Parents of newborns feed and settle the child several times a night. They want the child beside them but in its own bed. We need a bedside baby crib for one infant up to six months or 9 kg. It stands alone with all sides up, or is strapped to the adult bed with the near side lowered.

One adult sets it to the bed, without help or tools. Air and sight must pass through the sides. Standing alone, the crib should rock when wanted and otherwise stand still. An adult moves it by lifting one end about 200 mm. It needs storage underneath for 5 kg, cloth that comes off for washing, and must come apart by hand. It is used indoors.

The maker is a nursery-furniture factory. It has no welders, and its finishing drum for small metal parts takes nothing over 300 mm long.

| Target | Value |
|---|---|
| Yearly volume | 50,000 |
| Works cost | at most €60 |
| Mass | at most 12.5 kg |
| Floor space, standing alone | at most 1100 x 650 mm |
| Sleeping area | at least 750 x 400 mm |
| Sides above mattress, all up | at least 280 mm |
| Lowered side above crib mattress (EN 1130) | at least 120 mm |
| Adult mattress top | 560 to 620 mm; lowered edge never above it, at most 25 mm below |
| Bed plinth to reach over | 35 mm proud, 300 mm high |
| Adult leaning on rim | 200 N down |
| Level push on rim, strapped to bed | 50 N |
| Loaded, set up for the bed, not yet strapped | does not tip |
| Rocking | at least 2° each way |
| Lowering the side, changing height | two separate actions each; at most 30 N per finger |

The designer's answer:

**What the nights ask of it**

The child is 90 N and the storage 50 N. The worst case for one end is an adult leaning 200 N right over it, the child lying at that end, and about 30 N of cot: 320 N. Each end's height lock and carriage must hold that alone. With the side down, a lean on the rim's open end, 233 mm off the column's middle, also tilts the column with up to 47 N·m.

**Decisions**

1. **A cloth cot hung from a rim, on two columns.** Four telescopic legs would need four locks, which one adult cannot set together. One column at each end needs two. The rim is 910 x 523 mm, which leaves a 852 x 465 mm mattress. Its top is 747 mm up at the lowest setting, 323 mm above the mattress. Mesh windows give air and sight.

2. **Aluminium for rim and legs.** They add up to 3.2 m of tube with about 163 mm² of section: 1.4 kg. In steel they would weigh 4.1 kg, and those 2.7 kg would break the mass limit. The rim is 20 x 35 x 1.5 mm. With 200 N in the middle of the drop rail, over 688 mm between its joints, the stress is 200 x 688 / 4 / 1190 = 29 MPa, which 6063-T6 carries easily, as it yields at about 170 MPa.

3. **The cot slides on its stand.** With a fixed cot, the feet on the bed's side would have to end 35 mm inside the rim's face, 226 mm from the middle. The crib would then stand on that short base when alone too. Instead the feet reach 295 mm and the cot moves. The feet stand 33.5 mm outside the rim, so with the side up the plinth asks for 68.5 mm of travel; I take 75 mm, in two steps.

4. **Rollers in the slide.** A push at the rim acts up to 415 mm above the track and tilts the carriage. A plain shoe 100 mm long, at a friction of 0.2, would lose 2 x 0.2 x 415 / 100 = 1.66 of the push, so it would jam. Rollers of 16 mm on 4 mm rivets bring friction to about 0.05. Set 76 mm apart, they lose 0.55 at the top setting and less below. The 3 mm steel track is 299 mm long, just inside the drum's limit.

5. **A height lock that load keeps shut.** A friction clamp could hold 320 N, but half tightened it slips without warning. Here the inner column hangs on a zinc pin through both columns. A 21 mm lip on the pin stands in front of a 17 mm seat, so the button cannot go in. Lifting the end 4.5 mm brings a 22 mm gate in line, and then the button moves 4.6 mm: two actions. Five notches 20 mm apart put the lowered edge at 550 to 630 mm, so it is always less than 20 mm below the adult mattress.

6. **Heads that rock.** One adult sets the ends in turn, so the rim must tilt. Two notches over the 904 mm between columns is 2.5°. Each head turns in its column on two snap buttons.

7. **The rail goes down with the side.** Unzipping only the mesh would leave the rail across the parent's arm, with 162 mm beneath it. So the rail latches at both ends and folds out with the panel. Two zips and two latches must be opened. The rail meets its sockets at 26°, which pushes the latches back as it closes. A 12 mm aluminium tube keeps the remaining edge straight, 126 mm above the mattress.

8. **Runners that turn over.** Loose rockers get lost, and fixed ones never stand still. Each arched runner turns half a turn between its feet and is bolted either way. Arch down, it lifts the feet 13.5 mm and allows 3° each way until they touch. Its radius at the floor is 1168 mm and the crib's top is at most 841 mm up, so the centre of mass lies below the centre of the arc and the crib returns to the middle.

9. **One plunger for three locks.** The cost limit decides this. Runners, slide and drop rail share one steel plunger and one spring, which also serves the height pins. That is 300,000 plungers a year from one set of header tools. With 7 active coils the spring has about 0.6 N/mm: 4 N at rest and 8 N drawn back 6.5 mm.

10. **Basket rails that tie the stand.** Two 22 x 1 mm steel tubes carry the basket and join the end frames. Stock snap buttons fit that bore. With twelve of them the crib comes apart by hand.

11. **Hidden wheels.** One end has wheels in its feet, the other soft pads. The soles are bevelled so that they clear the floor up to 17° of tilt.

**Making it**

- Yoke halves: PP, moulded in two so that they can be cored; 320 N midway between the legs gives at most 320 x 377 / 4 / 3700 = 8 MPa, which does not need glass fibre, as PP yields at about 30 MPa.
- Feet and runners: glass-filled PP, ribbed.
- Carriages, heads, sockets, rail ends: glass-filled PA6; side cores where bores or channels cross the draw.
- Rollers, bushes, wheels, triggers: acetal, which runs dry.
- Legs, columns, rail: extruded, sawn, drilled or milled, powder coated. The rim is bent soft, then aged. Plastics join after the oven.
- Track: stamped, tumbled, zinc plated. Plungers, pivots and axles: cold headed.
- Height pins: die-cast zinc, tails spun over in place.
- Cloth and most mesh: die cut flat, so the panels are flat shapes with lapped or taped seams. The back mesh, cuffs and mattress cover are stretched to shape.
- Basket rails, floor frame and barrier tube: sawn or bent from stock tube, with no welds.
- Board: routed from 6 mm MDF.
- Warnings: pad printed on the outer columns after the oven, and on the runners, whose PP is flamed first so that the ink holds.

**Bought**

Blind rivets (32), 4 x 10 rivets (6), screws, snap buttons, No. 5 coil zips, welt and tapes by the metre, and two 25 mm lashing straps, which pass through an eye in each track.

**Putting it together**

1. Lay the leg buttons in the yoke shell; rivet the cover on.
2. Add legs, brackets and feet, then the runner with its pivots and bolt.
3. Build the carriage round the track, rivet on the outer column, and screw the track to the yoke.
4. Drop in the inner column with collar and bush; fit spring, height pin and button.
5. Hang the basket on its rails between the two ends.
6. Sew the cot; thread rim and rail onto the welts; rivet them to heads, sockets and rail ends.
7. Snap the heads into the columns. Lay in floor frame, board and mattress; slide in the barrier tube.

**Against the brief**

- Works cost: not costed; pieces, sewing and assembly must be priced before tools are ordered. The shared plunger, PP yokes and stock fasteners serve it.
- Volume: the processes suit 50,000.
- Mass: my goal is 9.7 kg; the pieces are estimated at 11.1 kg. Both are inside 12.5 kg; to be weighed.
- Floor space: met, 970 x 590 mm.
- Sleeping area: met, 852 x 465 mm.
- Sides all up: met, 323 mm.
- Lowered side: 126 mm by its sizes, only 6 mm to spare; to be tested, as cloth gives.
- Adult mattress height: met over the whole range.
- Plinth: missed with the side down, otherwise to be tested. With the side up, the rim reaches 41 mm past the feet. With it down, the cot's edge reaches only 15 mm. The lowered rail hangs about 160 mm lower and leaves the other 20 mm open beside the child, or 26 mm where rail and pad hold the edge off the bed, so before release a soft 30 mm foam strip must be sewn along the outside of the edge. The panel's fold lies right on that edge, so the lowered panel would hang where the strip has to sit: how it folds over the strip has to be worked out and tested.
- Child, basket and 200 N lean: rail and pin hold by hand calculation. The pin's rear end takes 65 of the 320 N, 17 mm from where its 4.8 mm shank begins: 65 x 17 / 10.9 = 101 MPa, half of zinc's yield. Every setting still to be tested, above all carriage and rollers under a lean on the rim's open end. There the rollers fail by sum: 47 N·m over 76 mm and half of 320 N put 780 N on one, 65 MPa on its 4 x 3 mm bearing, about acetal's yield. They must become wider or stronger.
- 50 N level push: to be tested.
- Tipping: met at rest. Even with the child at the mattress edge, 307 mm out, the common centre of mass is under 180 mm out and the pads are 281 mm out. The margin is thin: at the top setting, slid out and unstrapped, a level pull of an estimated 25 to 33 N tips it. It should be slid out only when strapped, so both outer columns carry a printed warning, above the slide knob, to strap first. That stops nobody: a catch that keeps the cot in until the straps are on has to be worked out.
- Rocking: met, 3°.
- Two actions: met for both. Finger force: about 8 N from the spring; friction to be tested.
- Moving: met; the far end can rise about 270 mm.
- Washing, and setting the ends in turn: provided for, to be tested.

Other weak spots: the lowered rail and its pad, 26 mm thick, hang between cot and bed, so how closely the straps pull the edge in must be tested. Only words forbid rocking with the side down: the instructions, and a ban printed on both long sides of each runner, as half a turn brings the other side outward. Whoever turns it sees the ban either way up, but nothing blocks the runner; a stop that rules out rocking with the side down, whichever of the two is set first, must still be designed. The model still lacks the foam strip along the cot's edge and the printed warnings. The carton is not settled.

design.py (build123d, millimetres) builds the pieces and their assembly, and ends with product, the parts list, where each made piece names the folder of its shop programs. Its other words: bodies: what moves as one, the first standing still; joins: how the copies of a body hold; joints: a tree, each at 0 in the pose drawn; stops: copies that meet at the end of a range; loops: pins that close a linkage; rocks: how it rocks; springs: their two ends; order: each copy with the way it comes from, and how far; show: about six seconds of the product at work; along: threaded on before the wire is fixed; carries: the load of its use; yearly: how many are made in a year; spec: the ratings, loads, sizes and flows of such a product. Part 1 of 2:

FILE: design.py
"""Bedside crib: a cloth cot on two columns that rise and slide on a stand with turn-over runners. It is strapped to the bed, and comes apart at its snap buttons."""
from math import cos, radians, sin, tan

from build123d import *


# Mouldings and fasteners
WALL, DRAFT, FIT = 2.5, 1, 0.2
SLOPE = tan(radians(DRAFT))
RIVET_HOLE, GRIP = 4.2, 4.7
SNAP_D, SNAP_HOLE, SNAP_H, SNAP_SPAN, SNAP_L = 6, 6.4, 5.6, 18.2, 37  # snap button; its leaves span the bore of a 22 x 1 tube
BASE = (Align.CENTER, Align.CENTER, Align.MIN)

# End frames: y = 0 is the plane of the legs, +y points into the crib
STAND_Y = 464
LEG_W, LEG_D, LEG_R, TUBE_WALL = 38, 28, 11, 1.5
LEG_X, LEG_Z, LEG_L, SPLAY = 242, 50, 293, 10.5
LEG_RIVET, LEG_SNAP = 10, LEG_L - 32
PLUG = (LEG_W - 2 * (TUBE_WALL + FIT), LEG_D - 2 * (TUBE_WALL + FIT), LEG_R - TUBE_WALL - FIT)
PLUG_L, FOOT_PLUG_L, PLUG_WALL = 42, 33, 2.8
YOKE_TOP, YOKE_UNDER, YOKE_W, YOKE_D, YOKE_EDGE, YOKE_RADII = 425, 378, 40, 30, 9, (95, 48)
YOKE_RIVET_X, YOKE_RIVET_Y, LUG = 107, -4, (14, 11)
FOOT_X, FOOT_L, FOOT_W, FOOT_H, FOOT_SLOPE = 220, 75, 42, 34, 6
SOLE, TOE, HEEL, END_WALL = 3, 52, 11.5, 4
SOLE_FLAT, SOLE_BEVEL = 8, 13  # the sole clears the floor when the crib is tipped on its wheels
WHEEL_D, WHEEL_W, WHEEL_X, AXLE_D, AXLE_L = 18, 12.5, 61.5, 4, 20
RUNNER_W, RUNNER_H, RUNNER_WALL, RISE, GAP = 39, 21, 3, 21, 0.5
RUNNER_X, RUNNER_Z, PIVOT_SCREW_X, PIVOT_SCREW_Z = FOOT_X - GAP, 22, 193, 33
RUNNER_R = (RUNNER_X**2 + RISE**2) / (2 * RISE)
ROCK = 3  # degrees each way on the turned runners, until the feet touch
PIVOT_Z, PIVOT_D, PIVOT_L, PIVOT_HEAD, BOLT_Y, BOLT_UP = 20, 8, 38, (12, 2.5), 11.5, 1

# The same sprung plunger locks the runners, the slide and the drop rail; z = 0 is its tip
NOSE_D, NOSE_L, STEM_D, STEM_GRIP, BITE, DRAW = 9, 14, 5, 8, 5, 6.5
SPRING_D, SPRING_WIRE, SPRING_L, SPRING_FREE, SEAT = 7, 0.6, 16, 23, 3
SPRING_END = NOSE_L + SPRING_L
KNOB_AT, PLAY = SPRING_END + SEAT, 0.3
TRIGGER_L, TRIGGER_DROP, KNOB, KNOB_H, LEDGE_H = 9, 15, (21, 13, 6), 15, BITE + 1

# Slide
SLIDE, SLIDE_STEPS = 75, 2
TRACK_X, TRACK_Y, TRACK_Z, TRACK_T, TRACK_H, TRACK_R = (-156, 143), 21, 396, 3, 44, 10
TRACK_SCREWS, TRACK_HOLE = [(x, z) for x in (135, -135) for z in (386, 409)], 4.5  # two rows, against a push along the cot
NOTCH_W, NOTCH_H = NOSE_D + 0.5, BITE + 1
GLIDE_X, GLIDE_Z, GLIDE_L, GLIDE_H, GLIDE_T, LUG_W = 5, 394, 100, 36, 3.2, 3.5
ROLLER_D, ROLLER_X = 16, 38
SLOT = (GLIDE_L + SLIDE, ROLLER_D + PLAY, 2)  # the rollers run on its lower edge
SLOT_AT = (GLIDE_X - SLIDE / 2, GLIDE_Z + PLAY / 2 - TRACK_Z)
CARRIAGE_X, CARRIAGE_Y, CARRIAGE_Z = (-47, 75), (-10, 32.5), YOKE_TOP + GAP
LOCK_X, LOCK_Y, LOCK_Z = 61, TRACK_Y + TRACK_T / 2, TRACK_Z + TRACK_H / 2 - BITE
TRACK_NOTCHES = [LOCK_X - i * SLIDE / SLIDE_STEPS for i in range(SLIDE_STEPS + 1)]
GLIDE_Y, CHEEK_Y, CHEEK_T = TRACK_Y - FIT, TRACK_Y + TRACK_T + PLAY, 3.3

# Each bed strap runs through the eye of a track and round the bed's base; out of use it lies rolled up in the basket
STRAP_W, STRAP_T, HANK_L, HANK_H, HANK_X, HANK_Y = 25, 1, 170, 24, -105, 110
EYE_X, EYE_W, EYE_H = TRACK_X[0] + 9, 5, STRAP_W + 3  # for 25 mm webbing
BUCKLE, BUCKLE_H, BUCKLE_BAR, BUCKLE_SLOT = (49, 31, 3), 8, 3.2, 3.5

# Columns
COLUMN_Y, COLUMN_Z, COLUMN_TOP = 12, LOCK_Z + KNOB_AT, 660
OUTER, OUTER_WALL, INNER, INNER_WALL = (80, 34, 6), 1.6, (72, 21, 3.5), 1.7
BORE = tuple(v - n * (OUTER_WALL + FIT) for v, n in zip(OUTER, (2, 2, 1)))
STUB = tuple(v - n * (INNER_WALL + FIT) for v, n in zip(INNER, (2, 2, 1)))
COLLAR_H, SLEEVE_L, BARB_X, BARB_Z, BARB_D = 35, 20, 20, -12, 8
SPIGOT_H, COLUMN_RIVET_X, COLUMN_RIVET_Z = 30, 22, 16
INNER_Z, INNER_TOP, INNER_RIVET = 490, 709, 10
HEAD_PIVOT, STUB_L, STUB_TAPER, TILT = INNER_TOP - 10, 42, 5.5, 2.5  # the rim rocks on each column, so the ends are set in turn

# Height lock: the column hangs on the pin's saddle, behind its lip. The lip passes only once the cot is lifted, which brings the notch's gate in line
BUTTON_Z, BUTTON_D, BUTTON_H, PUSH = 616, 30, 6.5, 4.6
HEIGHTS, PITCH, SLOT_W, UNDERCUT, UNLOAD, NOTCH_R = 5, 20, 8, 2.5, 4.5, 2
LIFT = (HEIGHTS - 1) * PITCH
PIN_DROP, PIN_T, PIN_D, PIN_GRIP, PIN_HEAD = 9, 5, 4.8, 4, (8, 1.2)
NECK_W, SADDLE_W, LIP_W, LIP_L = SLOT_W - GAP, 16, 21, 1.7
PIN_Z, PIN_SEAT, BUTTON_BACK = BUTTON_Z - PIN_DROP, OUTER[1] / 2 - OUTER_WALL, -INNER[1] / 2 - PUSH

# Rim
RIM_W, RIM_L, RIM_R, RIM_TOP, RIM = 523, 910, 190, 747, (20, 35, 6)
RIM_Z, BEND_R = RIM_TOP - RIM[1] / 2, RIM_R - RIM[0] / 2
CX, CY = RIM_W / 2 - RIM_R, RIM_L / 2 - RIM_R
GROOVE_D, GROOVE_U, GROOVE_SLIT, WELT_D, WELT_FLAP = 6, -5.8, 2.4, 5, 12
HEAD_W, HEAD_TENON, TENON_L, RIM_RIVET = 80, 31, 25, 15
JOINT, SOCKET, CUP_H = 26, 21, 22  # degrees round the corner of the rail end and the socket; depth of its cup
LATCH_X, LATCH_Z, DROP = 2.5 - BEND_R, -10, 171
EAR_X, EAR_Z, EAR_TIP, HOOK_T = LATCH_X, -34, 2, 3.5

# Cot body; insets count from the rim's outer face
CLOTH, MESH, PAD, SEAM, LEAN = 1, 0.5, 5, 10, 3
PAD_IN = RIM[0] + CLOTH
COT_IN = PAD_IN + PAD
COT_Z, COT_TOP, FOLD_Z, WINDOW_TOP, BACK_SILL_Z = 378, 742, 550, 684, 440  # the lowered side stands 126 over the mattress; EN 1130 asks 120
PANEL_X, WAIST, ZIP_BORDER, LAP, CUFF_L, CUFF_AT = 66, 18, 6, 4, 58, 10.7  # ZIP_BORDER, LAP and CUFF_AT in degrees round the corner
ZIP_TOP, ZIP_TAPE, SLIDER_L, ZIP_STOP = 712, 10, 20, 3
ZIP_Z = FOLD_Z - SLIDER_L - ZIP_STOP  # the slider stops at the fold, still on both coils
ZIP_RUN = ZIP_TOP - ZIP_STOP - FOLD_Z
PATCH_D, PATCH_T, PATCH_Y, PATCH_Z = 40, 1.5, -232, 455
FRAME_D, FRAME_IN, BOARD_T, FOAM_T, BED_IN, ENVELOPE = 12, COT_IN + 9, 6, 12, COT_IN + 3, 120
BAR_X, BAR_WALL, BAR_Z = -25, 1.5, FOLD_Z - FRAME_D / 2 - PLAY - CLOTH  # the tube in the edge of the lowered side
FLOOR_CY = CY - 10  # frame and board stop short of the ends, so that they pass the columns when the cot swings or tilts
BOARD_Z = COT_Z + CLOTH + FRAME_D
MATTRESS_Z = BOARD_Z + BOARD_T

# Basket
BRACKET_AT, BRACKET_H, BRACKET_RIVET, BRACKET_REACH, BRACKET_D = 150, 66, 25, 58, 28.5
RAIL_D, RAIL_WALL, RAIL_SEAT, RAIL_SNAP = 22, 1, 17, 46
RAIL_X, RAIL_Z = LEG_X - BRACKET_AT * sin(radians(SPLAY)), LEG_Z + BRACKET_AT * cos(radians(SPLAY))
BASKET_Z, BASKET_Y, FLARE, TRAY_H, HEM, RELIEF = 78, 385, 8, 14, 10, 3
FLAP, WRAP, TUCK_L, TUCK_R = 28, 300, 1.2, 2
SLEEVE_R = RAIL_D / 2 + FIT
SIDE_H = (RAIL_Z - BASKET_Z + (SLEEVE_R + CLOTH) * sin(radians(FLARE))) / cos(radians(FLARE))
BASKET_X = RAIL_X - (SLEEVE_R + CLOTH) * cos(radians(FLARE)) - SIDE_H * sin(radians(FLARE))
SPREAD = SIDE_H * sin(radians(FLARE))

# Places
TURN = Rot(0, 0, 180)
LEG = Location((LEG_X, 0, LEG_Z), (0, -SPLAY, 0))
FOOT_LEG = Pos(-FOOT_X, 0, 0) * LEG
FOOT_TOP = Plane(Location((0, 0, FOOT_H), (0, -FOOT_SLOPE, 0)))
YOKE_ENDS = [side * LEG * Pos(0, 0, LEG_L) for side in (Location(), TURN)]
ALONG_X, ALONG_Y = Rot(0, 90, 0), Rot(-90, 0, 0)


def drafted(w, h, r):
    """A rounded section for a mould that parts on its x axis."""
    x = w / 2 - h / 2 * SLOPE
    with BuildSketch() as section:
        Polygon((w / 2, 0), (x, h / 2), (-x, h / 2), (-w / 2, 0), (-x, -h / 2), (x, -h / 2), align=None)
        fillet([v for v in section.vertices() if abs(v.Y) > 1], r)
    return section.sketch


def block(plane, size, height, taper=DRAFT, at=(0, 0)):
    """A rounded prism that narrows as it rises from the plane."""
    with BuildPart() as prism:
        with BuildSketch(plane), Locations(at):
            RectangleRounded(*size)
        extrude(amount=height, taper=taper)
    return prism.part


def shrunk(size, wall):
    return size[0] - 2 * wall, size[1] - 2 * wall, max(size[2] - wall, 1)


def tube_section(size, wall):
    with BuildSketch() as section:
        RectangleRounded(*size)
        RectangleRounded(*shrunk(size, wall), mode=Mode.SUBTRACT)
    return section.sketch


def pierced(blank, places, d=RIVET_HOLE):
    """Holes through the near wall; each place has z pointing out of it."""
    with BuildPart() as piece:
        add(blank)
        for place in places:
            with Locations(place):
                Cylinder(d / 2, 12, mode=Mode.SUBTRACT)
    return piece.part


# ---------------------------------------------------------------- feet and runners
FOOT_HOLES = [FOOT_LEG * Pos(-PLUG[0] / 2, 0, LEG_RIVET) * Rot(0, -90, 0)]


def foot_underside():
    with BuildPart() as under:
        with BuildSketch(Plane.XZ) as arch:
            Polygon((-1, 0), (TOE, 0), (TOE, 22), (-1, HEEL), align=None)
            fillet(arch.vertices().sort_by(Axis.Y)[-1], 12)
        extrude(amount=FOOT_W, both=True)
        with BuildSketch(Plane.YZ):
            edge = SOLE + (FOOT_W - SOLE_FLAT) * tan(radians(SOLE_BEVEL))
            Polygon((-FOOT_W, 0), (FOOT_W, 0), (FOOT_W, edge), (SOLE_FLAT, SOLE), (-SOLE_FLAT, SOLE), (-FOOT_W, edge), align=None)
        extrude(amount=FOOT_L + 10)
    return under.part


def make_foot(holes=FOOT_HOLES):
    plan, sole = (FOOT_L, FOOT_W, 7), Plane.XY.offset(SOLE)
    with BuildPart() as foot:
        add(block(sole, plan, 50, at=(FOOT_L / 2, 0)))
        split(bisect_by=FOOT_TOP, keep=Keep.BOTTOM)
        fillet(foot.faces().sort_by(Axis.Z)[-1].edges(), 5)
        for size, height in (((YOKE_W, YOKE_D, LEG_R + 1), -17), (PLUG, FOOT_PLUG_L)):
            with BuildSketch(Plane(FOOT_LEG)):
                add(drafted(*size))
            extrude(amount=height)
        for side in (1, -1):  # windows in the spigot
            window = Plane((FOOT_LEG * Pos(0, side * LEG_D / 2, 0) * Rot(side * 90, 0, 0)))
            for z, height, depth in ((LEG_RIVET - 1.5, 16, LEG_D / 2), (FOOT_PLUG_L - 8.5, 11.5, LEG_D / 2 - 1.2)):
                add(block(window, (PLUG[0] - 2 * PLUG_WALL + 0.5, height, 2), depth, at=(0, side * z)), mode=Mode.SUBTRACT)
        # Hollow underside, core of the collar and wheel well
        for x0, x1 in ((END_WALL, TOE), (TOE + WALL, FOOT_L - WALL)):
            room = block(sole, (x1 - x0, FOOT_W - 2 * WALL, 2 if x0 < TOE else 4), 50, at=((x0 + x1) / 2, 0))
            add(room.split(FOOT_TOP.offset(-WALL - 0.5), Keep.BOTTOM), mode=Mode.SUBTRACT)
        room = block(Plane.XY.offset(FOOT_H - 6), (32, 24, 9), 24, at=(LEG_X - FOOT_X + 1, 0))
        add(room.split(Plane(FOOT_LEG).offset(-WALL), Keep.BOTTOM), mode=Mode.SUBTRACT)
        add(block(Plane.XY.offset(FOOT_H + 6).reverse(), (5, 10, 1), FOOT_H + 6 - SOLE, 0.5, at=(TOE + AXLE_L - 1, 0)))
        add(foot_underside(), mode=Mode.SUBTRACT)
        add(foot_bores(), mode=Mode.SUBTRACT)
    return pierced(foot.part, holes)


def foot_bores(reach=1):
    """For the pivot, for the bolt in either position of the runner, and for the axle."""
    with BuildPart() as bores:
        with BuildSketch(Plane.YZ.offset(-reach)), Locations((0, PIVOT_Z)):
            Circle(PIVOT_D / 2 + PLAY / 2)
            with Locations((BOLT_Y, BOLT_UP), (-BOLT_Y, -BOLT_UP)):
                Circle(NOSE_D / 2 + PLAY / 2)
        extrude(amount=reach + END_WALL + 1)
        with BuildSketch(Plane.YZ.offset(-reach)), Locations((0, WHEEL_D / 2)):
            Circle((AXLE_D - 0.03) / 2)  # a light fit, as the axle's knurl holds it
        extrude(amount=reach + TOE + AXLE_L)
    return bores.part


def make_wheel():
    with BuildPart() as wheel:
        with BuildSketch(Plane.XZ) as half:
            bore, tread = AXLE_D / 2 + PLAY / 2, WHEEL_D / 2
            Polygon((bore, 0), (tread, 0), (tread - 0.15, WHEEL_W / 2), (6.8, WHEEL_W / 2), (6.6, 1.2), (4.2, 1.2), (4, WHEEL_W / 2), (bore, WHEEL_W / 2), align=None)
            mirror(about=Plane.XZ)
        revolve(axis=Axis.Z)
    return wheel.part


def make_axle():  # knurled at the end that goes in last
    with BuildPart() as axle:
        Cylinder(AXLE_D / 2, AXLE_L, align=BASE)
        chamfer(axle.edges().sort_by(Axis.Z)[-1], 0.5)
    return axle.part


def make_floor_pad():
    with BuildPart() as pad:
        with BuildSketch():
            add(tube_section((WHEEL_D, FOOT_W - 2 * WALL - 3, 4), 3))
            Rectangle(WHEEL_D, 3)
            Circle(AXLE_D / 2 + WALL)
            Circle(AXLE_D / 2, mode=Mode.SUBTRACT)
        extrude(amount=WHEEL_W / 2, both=True)
    return pad.part


def arch(section):
    """The section swung along the runner's arc."""
    crown = RUNNER_Z + RISE
    with BuildPart() as arc:
        with BuildSketch(Plane.YZ), Locations((0, crown)):
            add(section)
        revolve(axis=Axis((0, 0, crown - RUNNER_R), (0, 1, 0)), revolution_arc=12)
        mirror(about=Plane.YZ)
    return arc.part


def runner_section(wall):
    with BuildSketch() as section, Locations((0, -RUNNER_H / 2 - wall / 2)):
        height = RUNNER_H - wall / 2
        add(drafted(RUNNER_W - 2 * wall, 2 * height, 7 - wall))
        Rectangle(2 * RUNNER_W, 2 * RUNNER_H, align=(Align.CENTER, Align.MAX), mode=Mode.SUBTRACT)
    return section.sketch


RUNNER_BOLT = Location((FOOT_X + BITE, BOLT_Y, PIVOT_Z + BOLT_UP), (0, -90, 0))
RUNNER_RIBS = ((RUNNER_X - 2, 4), (FOOT_X + BITE - SPRING_END - SEAT / 2, SEAT), (FOOT_X + BITE - KNOB_AT - TRIGGER_L - DRAW - 1, 2), (125, 2), (75, 2), (25, 2))


def runner_bores(side, reach=1):
    with BuildPart() as bores:
        with Locations(Pos(side * (FOOT_X + END_WALL - PIVOT_L - 1), 0, PIVOT_Z) * Rot(0, side * 90, 0)):
            Cylinder(PIVOT_D / 2 + 0.05, PIVOT_L + reach, align=BASE)
        if side > 0:
            add(plunger_bores(reach).moved(RUNNER_BOLT))
    return bores.part


def make_runner():
    with BuildPart() as room:  # ribs
        add(arch(runner_section(RUNNER_WALL)))
        for x, t in RUNNER_RIBS:
            with BuildSketch(Plane.XZ), Locations((x, RUNNER_Z), (-x, RUNNER_Z)):
                Trapezoid(t + 0.5, 60, 90 - DRAFT / 2, rotation=180)
            extrude(amount=RUNNER_W, both=True, mode=Mode.SUBTRACT)
        with BuildSketch(Plane.YZ), Locations((0, RUNNER_Z + RISE)):
            Trapezoid(2.6, 70, 90 - DRAFT / 2, rotation=180)
        extrude(amount=RUNNER_RIBS[2][0], both=True, mode=Mode.SUBTRACT)
        with Locations([(x, 0, PIVOT_Z + 2) for x in (PIVOT_SCREW_X, -PIVOT_SCREW_X)]):
            Cone(6.2, 6.5, 20, align=BASE, mode=Mode.SUBTRACT)
    with BuildPart() as runner:
        add(arch(runner_section(0)))
        add(room.part, mode=Mode.SUBTRACT)
        Box(2 * RUNNER_X, 100, 200, mode=Mode.INTERSECT)
        for side in (1, -1):
            add(runner_bores(side), mode=Mode.SUBTRACT)
            with Locations((side * PIVOT_SCREW_X, 0, PIVOT_SCREW_Z)):
                Cone(4.3, 4.5, 8, align=BASE, mode=Mode.SUBTRACT)
                Cylinder(2.2, 2 * (PIVOT_SCREW_Z - PIVOT_Z), mode=Mode.SUBTRACT)
            saddle = Plane.XY.offset(PIVOT_Z - 2).reverse()  # open below the pivot
            add(block(saddle, (12, PIVOT_D - GAP, 1), PIVOT_D, -DRAFT, at=(side * PIVOT_SCREW_X, 0)), mode=Mode.SUBTRACT)
    return runner.part


PIVOT_TAP = FOOT_X + END_WALL + GAP - PIVOT_SCREW_X


def make_pivot():
    with BuildPart() as pivot:
        Cylinder(PIVOT_D / 2, PIVOT_L, rotation=(180, 0, 0), align=BASE)
        chamfer(pivot.edges().sort_by(Axis.Z)[0], 0.5)
        Cylinder(PIVOT_HEAD[0] / 2, PIVOT_HEAD[1], align=BASE)
        with Locations(Pos(0, 0, -PIVOT_TAP) * ALONG_X):
            Cylinder(2, 2 * PIVOT_D, mode=Mode.SUBTRACT)  # M4
    return pivot.part


# ---------------------------------------------------------------- plungers
PLUNGER = [(0, 0), (NOSE_D / 2 - 1, 0), (NOSE_D / 2, 1), (NOSE_D / 2, NOSE_L), (STEM_D / 2, NOSE_L), (STEM_D / 2, KNOB_AT + STEM_GRIP), (0, KNOB_AT + STEM_GRIP)]


def make_plunger():  # knurled where its knob or trigger grips
    with BuildPart() as plunger:
        with BuildSketch(Plane.XZ):
            Polygon(*PLUNGER, align=None)
        revolve(axis=Axis.Z)
    return plunger.part


def plunger_bores(reach=1):
    """The guide holes of a plunger's nose and stem."""
    with BuildPart() as bores:
        with Locations((0, 0, -reach)):
            Cylinder(NOSE_D / 2 + PLAY / 2, reach + NOSE_L, align=BASE)
        Cylinder(STEM_D / 2 + PLAY / 2, KNOB_AT + 1, align=BASE)
    return bores.part


def make_spring():
    with BuildPart() as spring:
        Cylinder(SPRING_D / 2, SPRING_L, align=BASE)
        Hole(SPRING_D / 2 - SPRING_WIRE)
    return spring.part


def make_trigger():
    with BuildPart() as trigger:
        Cone(4.4, 4.25, TRIGGER_L, align=BASE)
        add(block(Plane.XY, (TRIGGER_DROP, 8, 2), 3.5, at=(-TRIGGER_DROP / 2, 0)))
        Hole(STEM_D / 2 - 0.04)
    return trigger.part


def make_slide_knob():
    """Lifted and given a quarter turn, its fin rests on the carriage's ledges and holds the slide free."""
    cap = Plane.XY.offset(KNOB_H - WALL)
    with BuildPart() as knob:
        add(block(cap, KNOB, WALL))
        fillet(knob.faces().sort_by(Axis.Z)[-1].edges(), 1.2)
        add(block(cap.reverse(), (KNOB[0] - 1.5, 3.2, 1), KNOB_H - WALL))
        Cone(4.3, 4.55, KNOB_H - WALL, align=BASE)
        Cylinder(STEM_D / 2 - 0.04, STEM_GRIP, align=BASE, mode=Mode.SUBTRACT)
        Cone(STEM_D / 2 - 0.05, STEM_D / 2 - 0.3, KNOB_H - WALL, align=BASE, mode=Mode.SUBTRACT)
        Cone(STEM_D / 2 + 0.3, STEM_D / 2 + 0.1, 3, align=BASE, mode=Mode.SUBTRACT)
    return knob.part


# ---------------------------------------------------------------- legs and yokes
LEG_SNAP_AT = Pos(-LEG_W / 2, 0, LEG_SNAP) * Rot(0, -90, 0)
LEG_BUTTON = LEG_SNAP_AT * Pos(0, 0, -TUBE_WALL - FIT - PLUG_WALL - 0.15)
YOKE_BUTTONS = [side * LEG * LEG_BUTTON for side in (Location(), TURN)]


def leg_holes(hand):
    """Rivet holes, as places on the tube's face with z outward; hand is the side of the bracket."""
    return ([Pos(-LEG_W / 2, 0, LEG_RIVET) * Rot(0, -90, 0)]
            + [Pos(0, hand * LEG_D / 2, BRACKET_AT + z) * Rot(-hand * 90, 0, 0) for z in (-BRACKET_RIVET, BRACKET_RIVET)])


def make_leg(hand):
    with BuildPart() as leg:
        extrude(tube_section((LEG_W, LEG_D, LEG_R), TUBE_WALL), LEG_L)
    return pierced(pierced(leg.part, leg_holes(hand)), [LEG_SNAP_AT], SNAP_HOLE)

def yoke_body(wall):
    """The half of the yoke on the side of -y, less a wall all round."""
    with BuildPart() as body:
        with BuildSketch(Plane.XZ):
            for way, z, radius, mode in zip((1, -1), (YOKE_TOP, YOKE_UNDER), YOKE_RADII, (Mode.ADD, Mode.SUBTRACT)):
                foot, top = (YOKE_ENDS[0] * Pos(way * (YOKE_W / 2 - wall), 0, 10 * way - 30)).position, z - way * wall
                with BuildSketch(mode=mode) as edge, Locations((0, foot.Z)):
                    Trapezoid(2 * foot.X, top - foot.Z, 90 - SPLAY, align=(Align.CENTER, Align.MIN))
                    fillet(edge.vertices().group_by(Axis.Y)[-1], radius - way * wall)
        extrude(amount=YOKE_D / 2 - wall)
        draft(body.faces().filter_by(Axis.Y, reverse=True).sort_by(Axis.Z)[2:], Plane.XZ, DRAFT)
        fillet(body.faces().sort_by(Axis.Y)[0].edges().sort_by(Axis.Z)[2:], YOKE_EDGE - wall)
        with Locations([end * Pos(0, 0, 1.2 * wall) * Rot(-DRAFT, 0, 0) for end in YOKE_ENDS[:1]]):
            Box(60, 60, 60, align=(Align.CENTER, Align.CENTER, Align.MAX), mode=Mode.SUBTRACT)
        split(bisect_by=Plane.YZ)
        mirror(about=Plane.YZ)
    return body.part


def yoke_half():
    """What both halves share: the wall, half a spigot for each leg, and ribs."""
    with BuildPart() as room:
        add(yoke_body(WALL))
        with BuildSketch(Plane.XY.offset(YOKE_UNDER - 30)), GridLocations(56, 0, 4, 1):  # ribs
            Trapezoid(1.8, YOKE_D, 90 - DRAFT / 2)
        extrude(amount=100, mode=Mode.SUBTRACT)
    with BuildPart() as half:
        add(yoke_body(0))
        for end in YOKE_ENDS:  # spigots
            with BuildSketch(Plane(end).offset(2)):
                add(drafted(*PLUG))
            extrude(amount=-PLUG_L - 2)
            with BuildSketch(Plane(end).offset(5)):
                add(drafted(*shrunk(PLUG, PLUG_WALL)))
            extrude(amount=-PLUG_L - 5, mode=Mode.SUBTRACT)
        add(room.part, mode=Mode.SUBTRACT)
        for button in YOKE_BUTTONS:  # the rib behind each snap button
            rib = Plane((button * Pos(0, 0, -SNAP_SPAN - 1.1)).position, Plane(button).x_dir, (0, 1, 0))
            add(block(rib.offset(-PLUG[1] / 2 + 2), (18, 2.3, 0.5), PLUG[1] / 2, 0.6))
        split(bisect_by=Plane.XZ)
    return pierced(half.part, YOKE_BUTTONS, SNAP_HOLE)


YOKE_RIVETS = [Pos(x, YOKE_RIVET_Y, YOKE_UNDER - YOKE_RIVET_Y * SLOPE) * Rot(180 - DRAFT, 0, 0) for x in (YOKE_RIVET_X, -YOKE_RIVET_X)]


def make_yoke_shell(holes=YOKE_RIVETS):
    with BuildPart() as shell:
        add(yoke_half())
        with Locations([Pos(x, 0, z) * Rot(90, 0, 0) for x, z in TRACK_SCREWS]):  # bosses
            Cone(4.2, 4.4, YOKE_D / 2 - WALL / 2, align=BASE)
            Cone(1.75, 1.6, YOKE_D / 2 - WALL, align=BASE, mode=Mode.SUBTRACT)
    return pierced(shell.part, holes)


def make_yoke_cover(holes=YOKE_RIVETS):
    with BuildPart() as cover:
        add(yoke_half().mirror(Plane.XZ))
        for x in (YOKE_RIVET_X, -YOKE_RIVET_X):  # tabs that lap the shell
            add(block(Plane.XZ.offset(-11), (12.5, 3.2, 0.5), 11, 0.5, at=(x, YOKE_UNDER + WALL + 0.7)))
            add(block(Plane.XZ, (12, 1.8, 0.5), 7.8, 0.5, at=(x, YOKE_UNDER + WALL + 1.25)))
        add(block(Plane.ZX, (2 * LUG[1], LUG[0], 5), 4, at=(YOKE_UNDER, 0)).split(Plane.XY.offset(YOKE_UNDER + 1), Keep.BOTTOM))
        with Locations([Pos(x, 0, z) * ALONG_Y for x, z in TRACK_SCREWS]):  # posts for the track
            Cone(4.8, 5, YOKE_D / 2 - WALL / 2, align=BASE)
            with Locations((0, 0, YOKE_D / 2 - WALL)):
                Cone(5.7, 5.5, TRACK_Y - YOKE_D / 2 + WALL, align=BASE)
            Cone(2.25, 2.45, TRACK_Y, align=BASE, mode=Mode.SUBTRACT)
    return pierced(cover.part, holes)


BRACKET_RIVETS = [Pos(0, LEG_D / 2 + 3, z) * ALONG_Y for z in (-BRACKET_RIVET, BRACKET_RIVET)]
RAIL_SNAP_AT = Pos(-BRACKET_D / 2, RAIL_SNAP, 0) * Rot(0, -90, 0)
RAIL_BUTTON = Plane((-SNAP_SPAN / 2, RAIL_SNAP, 0), (0, 1, 0), (-1, 0, 0)).location


def make_bracket(holes=(RAIL_SNAP_AT,)):
    with BuildPart() as bracket:
        with BuildSketch():
            RectangleRounded(LEG_W + 6, LEG_D + 6, LEG_R + 3)
        extrude(amount=BRACKET_H, both=True)
        add(block(Plane.ZX.offset(5), (BRACKET_H, LEG_W + 8, 8), 20), mode=Mode.INTERSECT)
        with Locations(Pos(0, LEG_D / 2, 0) * ALONG_Y):
            Cone(BRACKET_D / 2 + 0.2, BRACKET_D / 2 - 0.2, BRACKET_REACH - LEG_D / 2, align=BASE)
        with Locations(Pos(0, RAIL_SEAT, 0) * ALONG_Y):
            Cone(RAIL_D / 2 + 0.1, RAIL_D / 2 + 0.5, BRACKET_REACH - RAIL_SEAT, align=BASE, mode=Mode.SUBTRACT)
        with BuildSketch():
            RectangleRounded(LEG_W, LEG_D, LEG_R)
        extrude(amount=BRACKET_H, both=True, mode=Mode.SUBTRACT)
        add(block(Plane.ZX.offset(RAIL_SNAP - 9), (20, 10, 1), 30, -0.6, at=(0, -BRACKET_D / 2 - 3.9)), mode=Mode.SUBTRACT)  # flat for the thumb
    return pierced(pierced(bracket.part, BRACKET_RIVETS), holes, SNAP_HOLE)


RAIL_L = 2 * (STAND_Y - RAIL_SEAT)
RAIL_HOLES = [Pos(-RAIL_D / 2, y, 0) * Rot(0, -90, 0) for y in (RAIL_SNAP - STAND_Y, STAND_Y - RAIL_SNAP)]


def make_basket_rail():
    with BuildPart() as rail:
        Cylinder(RAIL_D / 2, RAIL_L, rotation=(90, 0, 0))
        Cylinder(RAIL_D / 2 - RAIL_WALL, RAIL_L, rotation=(90, 0, 0), mode=Mode.SUBTRACT)
    return pierced(rail.part, RAIL_HOLES, SNAP_HOLE)


# ---------------------------------------------------------------- slide
def make_track():
    with BuildPart() as track:
        with BuildSketch():
            with Locations((sum(TRACK_X) / 2, 0)):
                RectangleRounded(TRACK_X[1] - TRACK_X[0], TRACK_H, TRACK_R)
            with Locations(SLOT_AT):
                RectangleRounded(*SLOT, mode=Mode.SUBTRACT)
            with Locations([(x, TRACK_H / 2) for x in TRACK_NOTCHES]):
                RectangleRounded(NOTCH_W, 2 * NOTCH_H, 1, mode=Mode.SUBTRACT)
            with Locations([(x, z - TRACK_Z) for x, z in TRACK_SCREWS]):
                Circle(TRACK_HOLE / 2, mode=Mode.SUBTRACT)
            with Locations((EYE_X, 0)):  # eye for the bed strap
                SlotOverall(EYE_H, EYE_W, rotation=90, mode=Mode.SUBTRACT)
        extrude(amount=TRACK_T)
    return track.part


def make_glide():
    """Lies behind the track. Its lugs stand off the carriage's cheek beside each roller; the outer ones stop the slide."""
    lug_x = (GLIDE_L - LUG_W) / 2
    with BuildPart() as glide:
        add(block(Plane.XY.reverse(), (GLIDE_L + 4, GLIDE_H, 5), GLIDE_T))
        for x in (lug_x, 2 * ROLLER_X - lug_x, lug_x - 2 * ROLLER_X, -lug_x):
            add(block(Plane.XY, (LUG_W, ROLLER_D - 5, 0.5), CHEEK_Y - GLIDE_Y, 0.5, at=(x, 0)))
        Cone(4.6, 4.5, CHEEK_Y - GLIDE_Y, align=BASE)
        with GridLocations(ROLLER_X, 0, 3, 1):
            Hole(RIVET_HOLE / 2)
    return glide.part


def make_roller():  # turns on a rivet of the glide
    with BuildPart() as roller:
        Cylinder(ROLLER_D / 2, TRACK_T, align=BASE)
        Hole(RIVET_HOLE / 2)
    return roller.part


COLUMN_RIVETS = [Pos(x, OUTER[1] / 2, COLUMN_RIVET_Z) * ALONG_Y for x in (-COLUMN_RIVET_X, COLUMN_RIVET_X)]
GLIDE_RIVETS = [Pos(GLIDE_X + x, CHEEK_Y + CHEEK_T, GLIDE_Z) * ALONG_Y for x in (-ROLLER_X, 0, ROLLER_X)]
COLUMN = Pos(0, COLUMN_Y, COLUMN_Z)
CARRIAGE_HOLES = GLIDE_RIVETS + [COLUMN * place for place in COLUMN_RIVETS]


def make_carriage(holes=CARRIAGE_HOLES):
    (x0, x1), (y0, y1) = CARRIAGE_X, CARRIAGE_Y
    plan, middle, deck = (x1 - x0, y1 - y0, 7), ((x0 + x1) / 2, (y0 + y1) / 2), COLUMN_Z - SEAT
    with BuildPart() as carriage:
        add(block(Plane.XY.offset(CARRIAGE_Z), plan, COLUMN_Z - CARRIAGE_Z, at=middle))
        fillet(carriage.faces().sort_by(Axis.Z)[-1].edges(), 2)
        add(block(Plane.XY.offset(CARRIAGE_Z), shrunk(plan, WALL), deck - CARRIAGE_Z, at=middle), mode=Mode.SUBTRACT)
        for x in (-7.5, 7.5):  # ledges for the knob's fin
            add(block(Plane.XY.offset(COLUMN_Z), (WALL, 10, 1), LEDGE_H, at=(LOCK_X + x, LOCK_Y)))
        # Spigot for the column, ribs, and the cheek that runs along the track
        add(block(Plane(COLUMN), BORE, SPIGOT_H, 0.5))
        add(block(Plane(COLUMN).offset(SPIGOT_H).reverse(), shrunk(BORE, WALL + 0.1), SPIGOT_H, 0.5), mode=Mode.SUBTRACT)
        down, depth = Plane.XY.offset(deck).reverse(), deck - TRACK_Z + TRACK_H / 2
        add(block(down, (GLIDE_L, CHEEK_T + 1.2 * (deck - GLIDE_Z) * SLOPE, 1), depth, 0.6, at=(GLIDE_X, -CHEEK_Y - CHEEK_T / 2)))
        for x in (-34, -14, 14, 34):
            add(block(down, (2.4, plan[1] - WALL, 0.5), deck - CARRIAGE_Z, 0.6, at=(x, -middle[1])))
        for x in (-29, -19, -9, 9, 19, 29):
            add(block(down, (2.8, 6.5, 0.8), depth, 0.55, at=(GLIDE_X + x, 3.7 - y1)))
        for size, x, y in (((13, 13, 6), LOCK_X, LOCK_Y), ((6, CHEEK_T + 0.8, 1), LOCK_X - 6, CHEEK_Y + CHEEK_T / 2)):
            add(block(down, size, SPRING_END - BITE - GAP, 0.6, at=(x, -y)))
        add(block(down, (2.4, 4, 0.5), deck - CARRIAGE_Z, 0.5, at=(LOCK_X, 3 - y1)))
        with Locations((LOCK_X, LOCK_Y, LOCK_Z)):  # guide of the plunger
            Cone(NOSE_D / 2 + 0.3, NOSE_D / 2 + 0.1, NOSE_L + DRAW, align=BASE, mode=Mode.SUBTRACT)
            Cone(SPRING_D / 2 + 0.55, SPRING_D / 2 + 0.25, SPRING_END, align=BASE, mode=Mode.SUBTRACT)
            Cylinder(STEM_D / 2 + PLAY / 2, KNOB_AT, align=BASE, mode=Mode.SUBTRACT)
    return pierced(carriage.part, holes)


# ---------------------------------------------------------------- columns
OUTER_HOLES = [(Pos(0, -OUTER[1] / 2, BUTTON_Z - COLUMN_Z) * Rot(90, 0, 0), BUTTON_D + 0.5), (Pos(0, OUTER[1] / 2, PIN_Z - COLUMN_Z) * ALONG_Y, PIN_D + 0.5),
               *[(Pos(x, OUTER[1] / 2, COLUMN_TOP - COLUMN_Z + BARB_Z) * ALONG_Y, BARB_D) for x in (-BARB_X, BARB_X)], *[(place, RIVET_HOLE) for place in COLUMN_RIVETS]]
INNER_HOLES, INNER_SNAPS = ([side * Pos(INNER[0] / 2, 0, z) * ALONG_X for side in (Location(), TURN)] for z in (INNER_RIVET, HEAD_PIVOT - INNER_Z))
NOTCHES = [PIN_Z + PIN_T / 2 - INNER_Z - i * PITCH for i in range(HEIGHTS)]  # their upper edges
SLOT_ENDS = (PIN_Z - INNER_Z, PIN_Z - INNER_Z - LIFT - UNLOAD)
SEAT_W, GATE_W, NOTCH_L = SADDLE_W + 1, LIP_W + 1, PIN_T + UNLOAD


def make_outer_column():
    with BuildPart() as column:
        extrude(tube_section(OUTER, OUTER_WALL), COLUMN_TOP - COLUMN_Z)
        for place, d in OUTER_HOLES:
            with Locations(place):
                Cylinder(d / 2, 8, mode=Mode.SUBTRACT)
    return column.part


def make_inner_column():
    with BuildPart() as column:
        extrude(tube_section(INNER, INNER_WALL), INNER_TOP - INNER_Z)
        with BuildSketch(Plane.XZ):  # slot through both walls
            with Locations((0, sum(SLOT_ENDS) / 2)):
                SlotCenterToCenter(LIFT + UNLOAD, SLOT_W, rotation=90)
        extrude(amount=INNER[1], both=True, mode=Mode.SUBTRACT)
        with BuildSketch(Plane.XZ):  # notches in the outer wall: a seat above a wider gate
            with Locations([(0, z - NOTCH_L) for z in NOTCHES]):
                RectangleRounded(SEAT_W, NOTCH_L, NOTCH_R, align=(Align.CENTER, Align.MIN))
                RectangleRounded(GATE_W, NOTCH_L - UNDERCUT, NOTCH_R, align=(Align.CENTER, Align.MIN))
        extrude(amount=INNER[1], mode=Mode.SUBTRACT)
    return pierced(pierced(column.part, INNER_HOLES), INNER_SNAPS, SNAP_HOLE)


def collar_bore(way):
    """The sleeve guides the column at its corners; the rest is relieved."""
    (w, d, r), plane = shrunk(INNER, -0.35), Plane((0, 0, 0), (1, 0, 0), (0, 0, way))
    sizes = [(w, BORE[1] - 4.4, r)] if way > 0 else [(w, d, r), (w - 16, BORE[1] - 4.4, 1)]
    return Part() + [block(plane, size, 2 * COLLAR_H, -0.55) for size in sizes]


def make_collar():
    with BuildPart() as collar:
        extrude(Plane.XY.offset(-SLEEVE_L) * drafted(*BORE), SLEEVE_L + 1)
        for size, z in ((OUTER, 0), (shrunk(OUTER, -2), COLLAR_H - 3)):
            with BuildPart():
                extrude(Plane.XY.offset(z) * drafted(*size), COLLAR_H - z)
                for way in (1, -1):
                    split(bisect_by=Plane((0, 0, z), z_dir=(0, way * SLOPE, 1)))
        add(block(Plane.ZX.offset(-OUTER[1] / 2), (27, 30, 2), 0.8, at=(16.5, 0)), mode=Mode.SUBTRACT)
        with Locations([Pos(x, BORE[1] / 2 - 0.35, BARB_Z) * Rot(-97, 0, 0) for x in (-BARB_X, BARB_X)]):  # barbs
            Cylinder(BARB_D / 2 - FIT, 1.8)
        for way in (1, -1):
            add(collar_bore(way), mode=Mode.SUBTRACT)
    return collar.part


def make_bush(holes=INNER_HOLES):
    with BuildPart() as bush:
        add(block(Plane.XY.offset(-10), shrunk(BORE, 0.1), 10, 0.5))
        add(block(Plane.XY.offset(-10), shrunk(BORE, WALL), 10 - WALL), mode=Mode.SUBTRACT)
        add(block(Plane.XY, STUB, 2 * INNER_RIVET, 0.5))
        add(block(Plane.XY.offset(2 * INNER_RIVET).reverse(), shrunk(STUB, WALL + 0.1), 2 * INNER_RIVET, 0.5), mode=Mode.SUBTRACT)
    return pierced(bush.part, holes)


def make_height_pin(headed=True):  # its tail is spun over into a smooth head behind the column
    lip = -INNER[1] / 2 - GAP
    with BuildPart() as pin:
        with BuildSketch(Plane.XY.offset(lip)):
            add(drafted(LIP_W, PIN_T, NOTCH_R - GAP))
        extrude(amount=-LIP_L)
        chamfer(pin.faces().sort_by(Axis.Z)[0].edges(), GAP)
        for width, z0, z1 in ((NECK_W, BUTTON_BACK, lip), (SADDLE_W, lip, PIN_SEAT - SPRING_L)):
            with BuildSketch(Plane.XY.offset(z0)):
                add(drafted(width, PIN_T, NOTCH_R - GAP))
            extrude(amount=z1 - z0)
        with Locations((0, 0, BUTTON_BACK - PIN_GRIP)):
            Cylinder(PIN_D / 2, OUTER[1] / 2 - BUTTON_BACK + PIN_GRIP, align=BASE)
        with Locations((0, 0, OUTER[1] / 2)):
            if headed:
                Cylinder(PIN_HEAD[0] / 2, PIN_HEAD[1], align=BASE)
                fillet(pin.edges().sort_by(Axis.Z)[-1], 1)
            else:
                Cylinder(PIN_D / 2, 3.1, align=BASE)
    return pin.part


def make_button():
    r, floor = BUTTON_D / 2, BUTTON_H - 2.3
    with BuildPart() as button:
        with BuildSketch(Plane.XZ):
            with BuildLine():
                Polyline((0, floor), (r - 2.1, floor), (r - 2, 0), (r, 0), (r - 0.1, BUTTON_H - 0.5), (r - 0.8, BUTTON_H + 0.2), (r - 2.5, BUTTON_H + 0.2))
                TangentArc((0, BUTTON_H - 0.5), (r - 2.5, BUTTON_H + 0.2), tangent=(1, 0))
                Line((0, BUTTON_H - 0.5), (0, floor))
            make_face()
        revolve(axis=Axis.Z)
        with Locations((0, -PIN_DROP, 0)):  # the pin's socket joins the rim, which takes its load to the column
            Cone(4.7, 4.8, floor, align=BASE)
            Cylinder(PIN_D / 2 - 0.05, floor, align=BASE, mode=Mode.SUBTRACT)
    return button.part


# ---------------------------------------------------------------- rim; a section's x points out of the cot
def rim_section():
    with BuildSketch() as section:
        add(tube_section(RIM, TUBE_WALL))
        with Locations((GROOVE_U, 0)):  # groove for the welt
            Circle(GROOVE_D / 2 + 1.3)
            Circle(GROOVE_D / 2, mode=Mode.SUBTRACT)
            Rectangle(GROOVE_D, GROOVE_SLIT, align=(Align.MAX, Align.CENTER), mode=Mode.SUBTRACT)
    return section.sketch


def welt_section():  # its two flaps are spread and sewn to the pad
    with BuildSketch() as section:
        with Locations((GROOVE_U, 0)):
            Circle(WELT_D / 2)
            Rectangle(RIM[0] / 2 + GROOVE_U, 2 * CLOTH, align=(Align.MAX, Align.CENTER))
        with Locations((-RIM[0] / 2, 0)):
            Rectangle(CLOTH, 2 * WELT_FLAP, align=(Align.MAX, Align.CENTER))
    return section.sketch


def tenon_channel():
    with BuildSketch() as channel, Locations((-PLUG_WALL - TUBE_WALL - FIT, 0)):
        Trapezoid(RIM[1] - 2 * (TUBE_WALL + FIT + PLUG_WALL) + 0.5, RIM[0], 90 - DRAFT, rotation=-90)
    return channel.sketch


def tenon_section(turned=False):
    """A channel that plugs into the rim round its groove."""
    w, h, r = shrunk(RIM, TUBE_WALL + FIT)
    with BuildSketch() as section:
        add(drafted(h, w, r) if turned else drafted(w, h, r), rotation=90 * turned)
        add(tenon_channel(), mode=Mode.SUBTRACT)
    return section.sketch


def along_rim(section, run, margin=0):
    """A section along the "bow", the near "corner" or the drop "rail", stopping short by a margin."""
    x, y = CX + BEND_R, CY + BEND_R
    with BuildPart() as length:
        with BuildLine() as path:
            if run == "bow":
                FilletPolyline((HEAD_W / 2 + margin, -y), (x, -y), (x, y), (HEAD_W / 2 + margin, y), radius=BEND_R)
            elif run == "corner":
                Line((-HEAD_W / 2 - margin, -y), (-CX, -y))
                CenterArc((-CX, -CY), BEND_R, 270, JOINT + SOCKET - 90 + (TENON_ARC + 1 if margin else 0))
            else:
                Line((-x, margin - CY), (-x, CY - margin))
        with BuildSketch(Plane((-x, margin - CY, 0), (-1, 0, 0), (0, 1, 0)) if run == "rail" else Plane((path.wire() @ 0), (0, -1, 0), path.wire() % 0)):
            add(section)
        sweep()
    return length.part


UNDER_RIM = Pos(0, 0, -RIM[1] / 2) * Rot(180, 0, 0)
TENON_ARC, RIVET_ARC = (60 * length / BEND_R for length in (TENON_L - 1, RIM_RIVET - 1))
CORNER = Pos(-CX, -CY, 0) * Rot(0, 0, JOINT)
SOCKET_RIVET = Rot(0, 0, SOCKET + RIVET_ARC) * Pos(-BEND_R, 0, 0) * UNDER_RIM
RAIL_END_RIVET = Rot(0, 0, -JOINT) * Pos(-BEND_R, RIM_RIVET, 0) * UNDER_RIM
RIM_HOLES = {"bow": [Pos(HEAD_W / 2 + RIM_RIVET, y, 0) * UNDER_RIM for y in (-CY - BEND_R, CY + BEND_R)],
             "corner": [Pos(-HEAD_W / 2 - RIM_RIVET, -CY - BEND_R, 0) * UNDER_RIM, CORNER * SOCKET_RIVET],
             "rail": [Pos(-CX - BEND_R, y, 0) * UNDER_RIM for y in (RIM_RIVET - CY, CY - RIM_RIVET)]}


def make_rim(run):
    return pierced(along_rim(rim_section(), run), RIM_HOLES[run])


def make_welt(run):
    return along_rim(welt_section(), run, margin=6)


STUB_Y = COLUMN_Y - STAND_Y + CY + BEND_R
STUB_AT, STUB_SEAT = Pos(0, STUB_Y, HEAD_PIVOT - RIM_Z), STUB[0] / 2 - PLUG_WALL
HEAD_HOLES = [Pos(x, 0, 0) * UNDER_RIM for x in (HEAD_W / 2 + RIM_RIVET, -HEAD_W / 2 - RIM_RIVET)]
HEAD_BUTTONS = [STUB_AT * side * Pos(STUB_SEAT, 0, 0) * ALONG_X for side in (Location(), TURN)]


def stub():
    """Plugs into the inner column and rocks there about two snap buttons, with a ridge on the column's end."""
    lean, ridge, half = tan(radians(STUB_TAPER)), INNER_TOP - HEAD_PIVOT, STUB[1] / 2
    sides = ((INNER, [(0, ridge), (INNER[1], ridge + INNER[1] * lean), (INNER[1], ridge + 4), (0, ridge + 4.5)]),
             (STUB, [(0, -STUB_L), (half - STUB_L * lean, 0.1 - STUB_L), (half, 0), (half - (ridge + 2) * lean, ridge + 2), (0, ridge + 2)]))
    with BuildPart() as plug:
        for size, side in sides:
            with BuildPart():
                with BuildSketch(Plane.YZ):
                    Polygon(*side, align=None)
                    mirror(about=Plane.YZ)
                extrude(amount=INNER[0], both=True)
                extrude(drafted(*size), STUB_L + 1, both=True, mode=Mode.INTERSECT)
        length, web = SNAP_L + 11, STUB_SEAT - SNAP_SPAN - WALL
        for face in (Plane.XZ, Plane.XZ.reverse()):  # a window for each snap button, and pockets between them
            middle = (ridge - GAP - length / 2) * face.y_dir.Z
            for x in (STUB_SEAT - SNAP_SPAN / 2, SNAP_SPAN / 2 - STUB_SEAT):
                add(block(face, (SNAP_SPAN, length, 1), half + 1, -DRAFT, at=(x, middle)), mode=Mode.SUBTRACT)
            add(block(face.offset(WALL / 2), (2 * web, length, 1), half, -DRAFT, at=(0, middle)), mode=Mode.SUBTRACT)
    return plug.part

def make_head(holes=True):
    inside = Plane.XZ.offset(-RIM[0] / 2)
    with BuildPart() as head:
        with BuildSketch(Plane.YZ):
            add(drafted(RIM[1], RIM[0], RIM[2]), rotation=90)
        extrude(amount=HEAD_W / 2, both=True)
        add(STUB_AT * stub())
        # Tenons with a wall across the tip, and pockets through which the welts slide out for washing
        for side in (1, -1):
            shoulder, tip = Plane((side * HEAD_W / 2, 0, 0), (0, -1, 0), (side, 0, 0)), side * (HEAD_W / 2 + HEAD_TENON - 2.5)
            with BuildSketch(shoulder):
                add(tenon_section(turned=True))
            extrude(amount=HEAD_TENON)
            add(block(Plane.ZX.offset(-6), (27, 3.4, 0.5), 13, at=(0, tip)))
            add(block(Plane.ZX.offset(1), (GROOVE_D + 3.4, 6, 0.5), 7, -DRAFT, at=(0, tip)), mode=Mode.SUBTRACT)
            add(block(inside, (HEAD_W / 2 - 5, RIM[1] - 6.5, 3), RIM[0] - 3, at=(side * (HEAD_W / 4 - 1.5), 0)), mode=Mode.SUBTRACT)
            add(block(inside, (STUB_SEAT - 1, 12, 2), RIM[0] - 3.2, at=(side * (STUB_SEAT + 1) / 2, 6 - RIM[1] / 2)), mode=Mode.SUBTRACT)
            with BuildSketch(shoulder):
                add(tenon_channel())
            extrude(amount=-10, mode=Mode.SUBTRACT)
    return pierced(pierced(head.part, HEAD_HOLES), HEAD_BUTTONS, SNAP_HOLE) if holes else head.part


# The joint's pieces stand about the corner's centre and meet on y = 0. The rail closes at JOINT degrees to that face, which so ramps the plunger back
LATCH = Pos(LATCH_X, -BITE - GAP / 2, LATCH_Z) * ALONG_Y * Rot(0, 0, -90)


def across_rim(angle):
    return Plane(Rot(0, 0, angle) * Plane((-BEND_R, 0, 0), (-1, 0, 0), (0, 1, 0)).location)


def round_corner(section, start, arc):
    with BuildPart() as bend:
        with BuildSketch(across_rim(start)):
            add(section)
        revolve(axis=Axis.Z if arc > 0 else -Axis.Z, revolution_arc=abs(arc))
    return bend.part


def joint_pocket(y0, y1, bottom, shoulder):
    """A pocket from below, between two cross walls and short of the tenon's shoulder."""
    with BuildPart() as pocket:
        with BuildSketch(Plane.XY.offset(bottom)):
            Circle(RIM_R - WALL + 0.1)
            Circle(RIM_R - RIM[0] + WALL - 0.1, mode=Mode.SUBTRACT)
            with Locations((-BEND_R, (y0 + y1) / 2)):
                Rectangle(100, abs(y1 - y0), mode=Mode.INTERSECT)
            with Locations(Rot(0, 0, shoulder) * Pos(-BEND_R, 0)):
                Rectangle(100, 2 * WALL, mode=Mode.SUBTRACT)
                Rectangle(100, 40, align=(Align.CENTER, Align.MAX if shoulder > 0 else Align.MIN), mode=Mode.SUBTRACT)
        extrude(amount=RIM[1] / 2 - 3.5 - bottom, taper=0.55)
    return pocket.part


def hanging(corners, top):
    """The ear or its hook; they keep the rail from rolling and the joint from spreading."""
    with BuildPart() as lug:
        with BuildSketch(Plane.XY.offset(top)):
            Polygon(*corners, align=None)
        extrude(amount=top - EAR_Z, dir=(0, 0, -1), taper=DRAFT / 2)
    return lug.part


BEVEL = (END_WALL - EAR_TIP) / tan(radians(JOINT))  # the ear's back lies along the way that the rail closes
EAR = [(GAP - RIM_R, GAP / 2), (EAR_X, GAP / 2), (EAR_X, EAR_TIP), (EAR_X - BEVEL, END_WALL), (GAP - RIM_R, END_WALL)]
HOOK = [(EAR_X + PLAY + x, FIT + y) for x, y in ((0, -2), (HOOK_T, -2), (HOOK_T, EAR_TIP + 1), (1 - BEVEL, END_WALL + 2.2), (-BEVEL, END_WALL), (0, EAR_TIP))]


def welt_outlet(reach=30):
    """The window in a rail end through which the rail's welt slides out for washing."""
    return block(Plane.YZ.offset(-165), (24, GROOVE_D + 1, 2), reach, -DRAFT, at=(66.5, 0))


def make_rail_end():
    seat, stop = LATCH.position.Y + SPRING_END, LATCH.position.Y + KNOB_AT + TRIGGER_L + DRAW
    with BuildPart() as end:
        add(round_corner(drafted(*RIM), 0, -JOINT))
        split(bisect_by=Plane.ZX.offset(GAP / 2))
        for y0, y1 in ((END_WALL, seat), (seat + SEAT - 0.1, stop + 0.1), (stop + 2, 90)):
            add(joint_pocket(y0, y1, -RIM[1] / 2, -JOINT), mode=Mode.SUBTRACT)
        with BuildSketch(across_rim(-JOINT)):
            add(tenon_section())
        extrude(amount=TENON_L)
        add(hanging(EAR, LATCH_Z))
        add([plunger_bores().moved(LATCH), welt_outlet()], mode=Mode.SUBTRACT)
    return pierced(end.part, [RAIL_END_RIVET])


def make_socket():
    bottom = -RIM[1] / 2 - CUP_H
    with BuildPart() as cup:
        add(round_corner(drafted(RIM[0], -2 * bottom, 6), 0, SOCKET))
        with BuildSketch(Plane.YZ) as side:
            Polygon((0, 0), (-58, 0), (-34, bottom), (0, bottom), align=None)
            fillet(side.vertices().group_by(Axis.Y)[0].sort_by(Axis.X)[0], 14)
        extrude(amount=-2 * RIM_R, mode=Mode.INTERSECT)
    with BuildPart() as socket:
        add(round_corner(drafted(*RIM), 0, SOCKET))
        add(cup.part)
        split(bisect_by=Plane.XZ.offset(GAP / 2))
        split(bisect_by=Plane((0, -GAP / 2, -RIM[1] / 2), z_dir=(0, -1, SLOPE)))
        for y0, y1 in ((-END_WALL, -30), (-32, -75)):
            add(joint_pocket(y0, y1, bottom, SOCKET), mode=Mode.SUBTRACT)
        add(round_corner(tenon_section(), SOCKET, TENON_ARC))
        add(hanging(HOOK, -RIM[1] / 2 - PLAY))
        with Locations(LATCH):
            Cylinder(NOSE_D / 2 + PLAY, 2 * NOSE_L - 16, mode=Mode.SUBTRACT)
    return pierced(socket.part, [SOCKET_RIVET])


def cuff_room(grow=0):
    depth, radius = 2 * RIM[1], RIM[2] + grow
    with BuildSketch() as section, Locations((0, RIM[1] / 2 + grow)):
        Trapezoid(RIM[0] + 2 * (grow + (depth - radius) * tan(radians(LEAN))), depth, 90 - LEAN, align=(Align.CENTER, Align.MAX))
        fillet(section.vertices().group_by(Axis.Y)[-1], radius)
    return round_corner(section.sketch, -JOINT, 2 * JOINT)


def make_cuff():
    """Stretch knit, sewn to the pad and drawn over each half of the joint."""
    with BuildPart() as cuff:
        add(cuff_room(CLOTH))
        add(cuff_room(), mode=Mode.SUBTRACT)
        with Locations((0, 0, -RIM[1] / 2)):
            Box(RIM_W, CUFF_L, 2 * RIM[1], align=BASE, mode=Mode.INTERSECT)
    return cuff.part


def far(piece):
    """The other hand of a piece."""
    return piece.mirror(Plane.XZ)


# ---------------------------------------------------------------- cot body
def plan(inset):
    return shrunk((RIM_W, RIM_L, RIM_R), inset)


def bed_side(angle):
    """All that lies on the bed's side, up to this angle round its two corners."""
    x, y = -CX - 400 * cos(radians(angle)), CY + 400 * sin(radians(angle))
    with BuildSketch() as sector:
        Polygon((-CX, -CY), (-CX, CY), (x, y), (x, -y), align=None)
    return sector.sketch


def band(inset, thickness, z0, z1, within=None, beyond=None, region=None):
    """Cloth round the cot: within or beyond an angle of the bed side, and inside a region (x0, y0, x1, y1)."""
    with BuildPart() as cloth:
        with BuildSketch(Plane.XY.offset(z0)):
            add(tube_section(plan(inset), thickness))
            if within is not None:
                add(bed_side(within), mode=Mode.INTERSECT)
            if beyond is not None:
                add(bed_side(beyond), mode=Mode.SUBTRACT)
            if region:
                x0, y0, x1, y1 = region
                Polygon((x0, y0), (x1, y0), (x1, y1), (x0, y1), align=None, mode=Mode.INTERSECT)
        extrude(amount=z1 - z0)
    return cloth.part


def make_cot_wall():
    """From the near zip to the middle of the back."""
    with BuildPart() as windows:
        with BuildSketch(Plane.XZ):
            for side, sill, flare in ((1, BACK_SILL_Z, 85), (-1, FOLD_Z, 70)):
                with BuildLine():
                    x, knee = side * PANEL_X, sill + 1.5 * flare
                    Polyline((x, knee), (x, WINDOW_TOP), (side * RIM_W, WINDOW_TOP), (side * RIM_W, sill), (x + side * flare, sill))
                    Bezier((x + side * flare, sill), (x + side * 10, sill), (x, sill + flare / 2), (x, knee))
                make_face()
        extrude(amount=RIM_L, both=True)
        add(band(RIM[0], 2 * PAD, COT_Z, COT_TOP, beyond=JOINT + ZIP_BORDER), mode=Mode.INTERSECT)
    with BuildPart() as wall:
        add(band(COT_IN, CLOTH, COT_Z, COT_TOP, beyond=JOINT, region=(-RIM_W, -RIM_L, RIM_W, 0)))
        add(windows.part, mode=Mode.SUBTRACT)
    return wall.part


def make_front_band():
    return band(COT_IN, CLOTH, COT_Z, FOLD_Z, within=JOINT)


def make_seam_tape():  # laps the wall and the front band, and is stitched through each
    return band(COT_IN + CLOTH, MESH, COT_Z + SEAM, FOLD_Z - 3 * SEAM, within=JOINT + LAP, beyond=JOINT - LAP, region=(-RIM_W, -RIM_L, 0, 0))
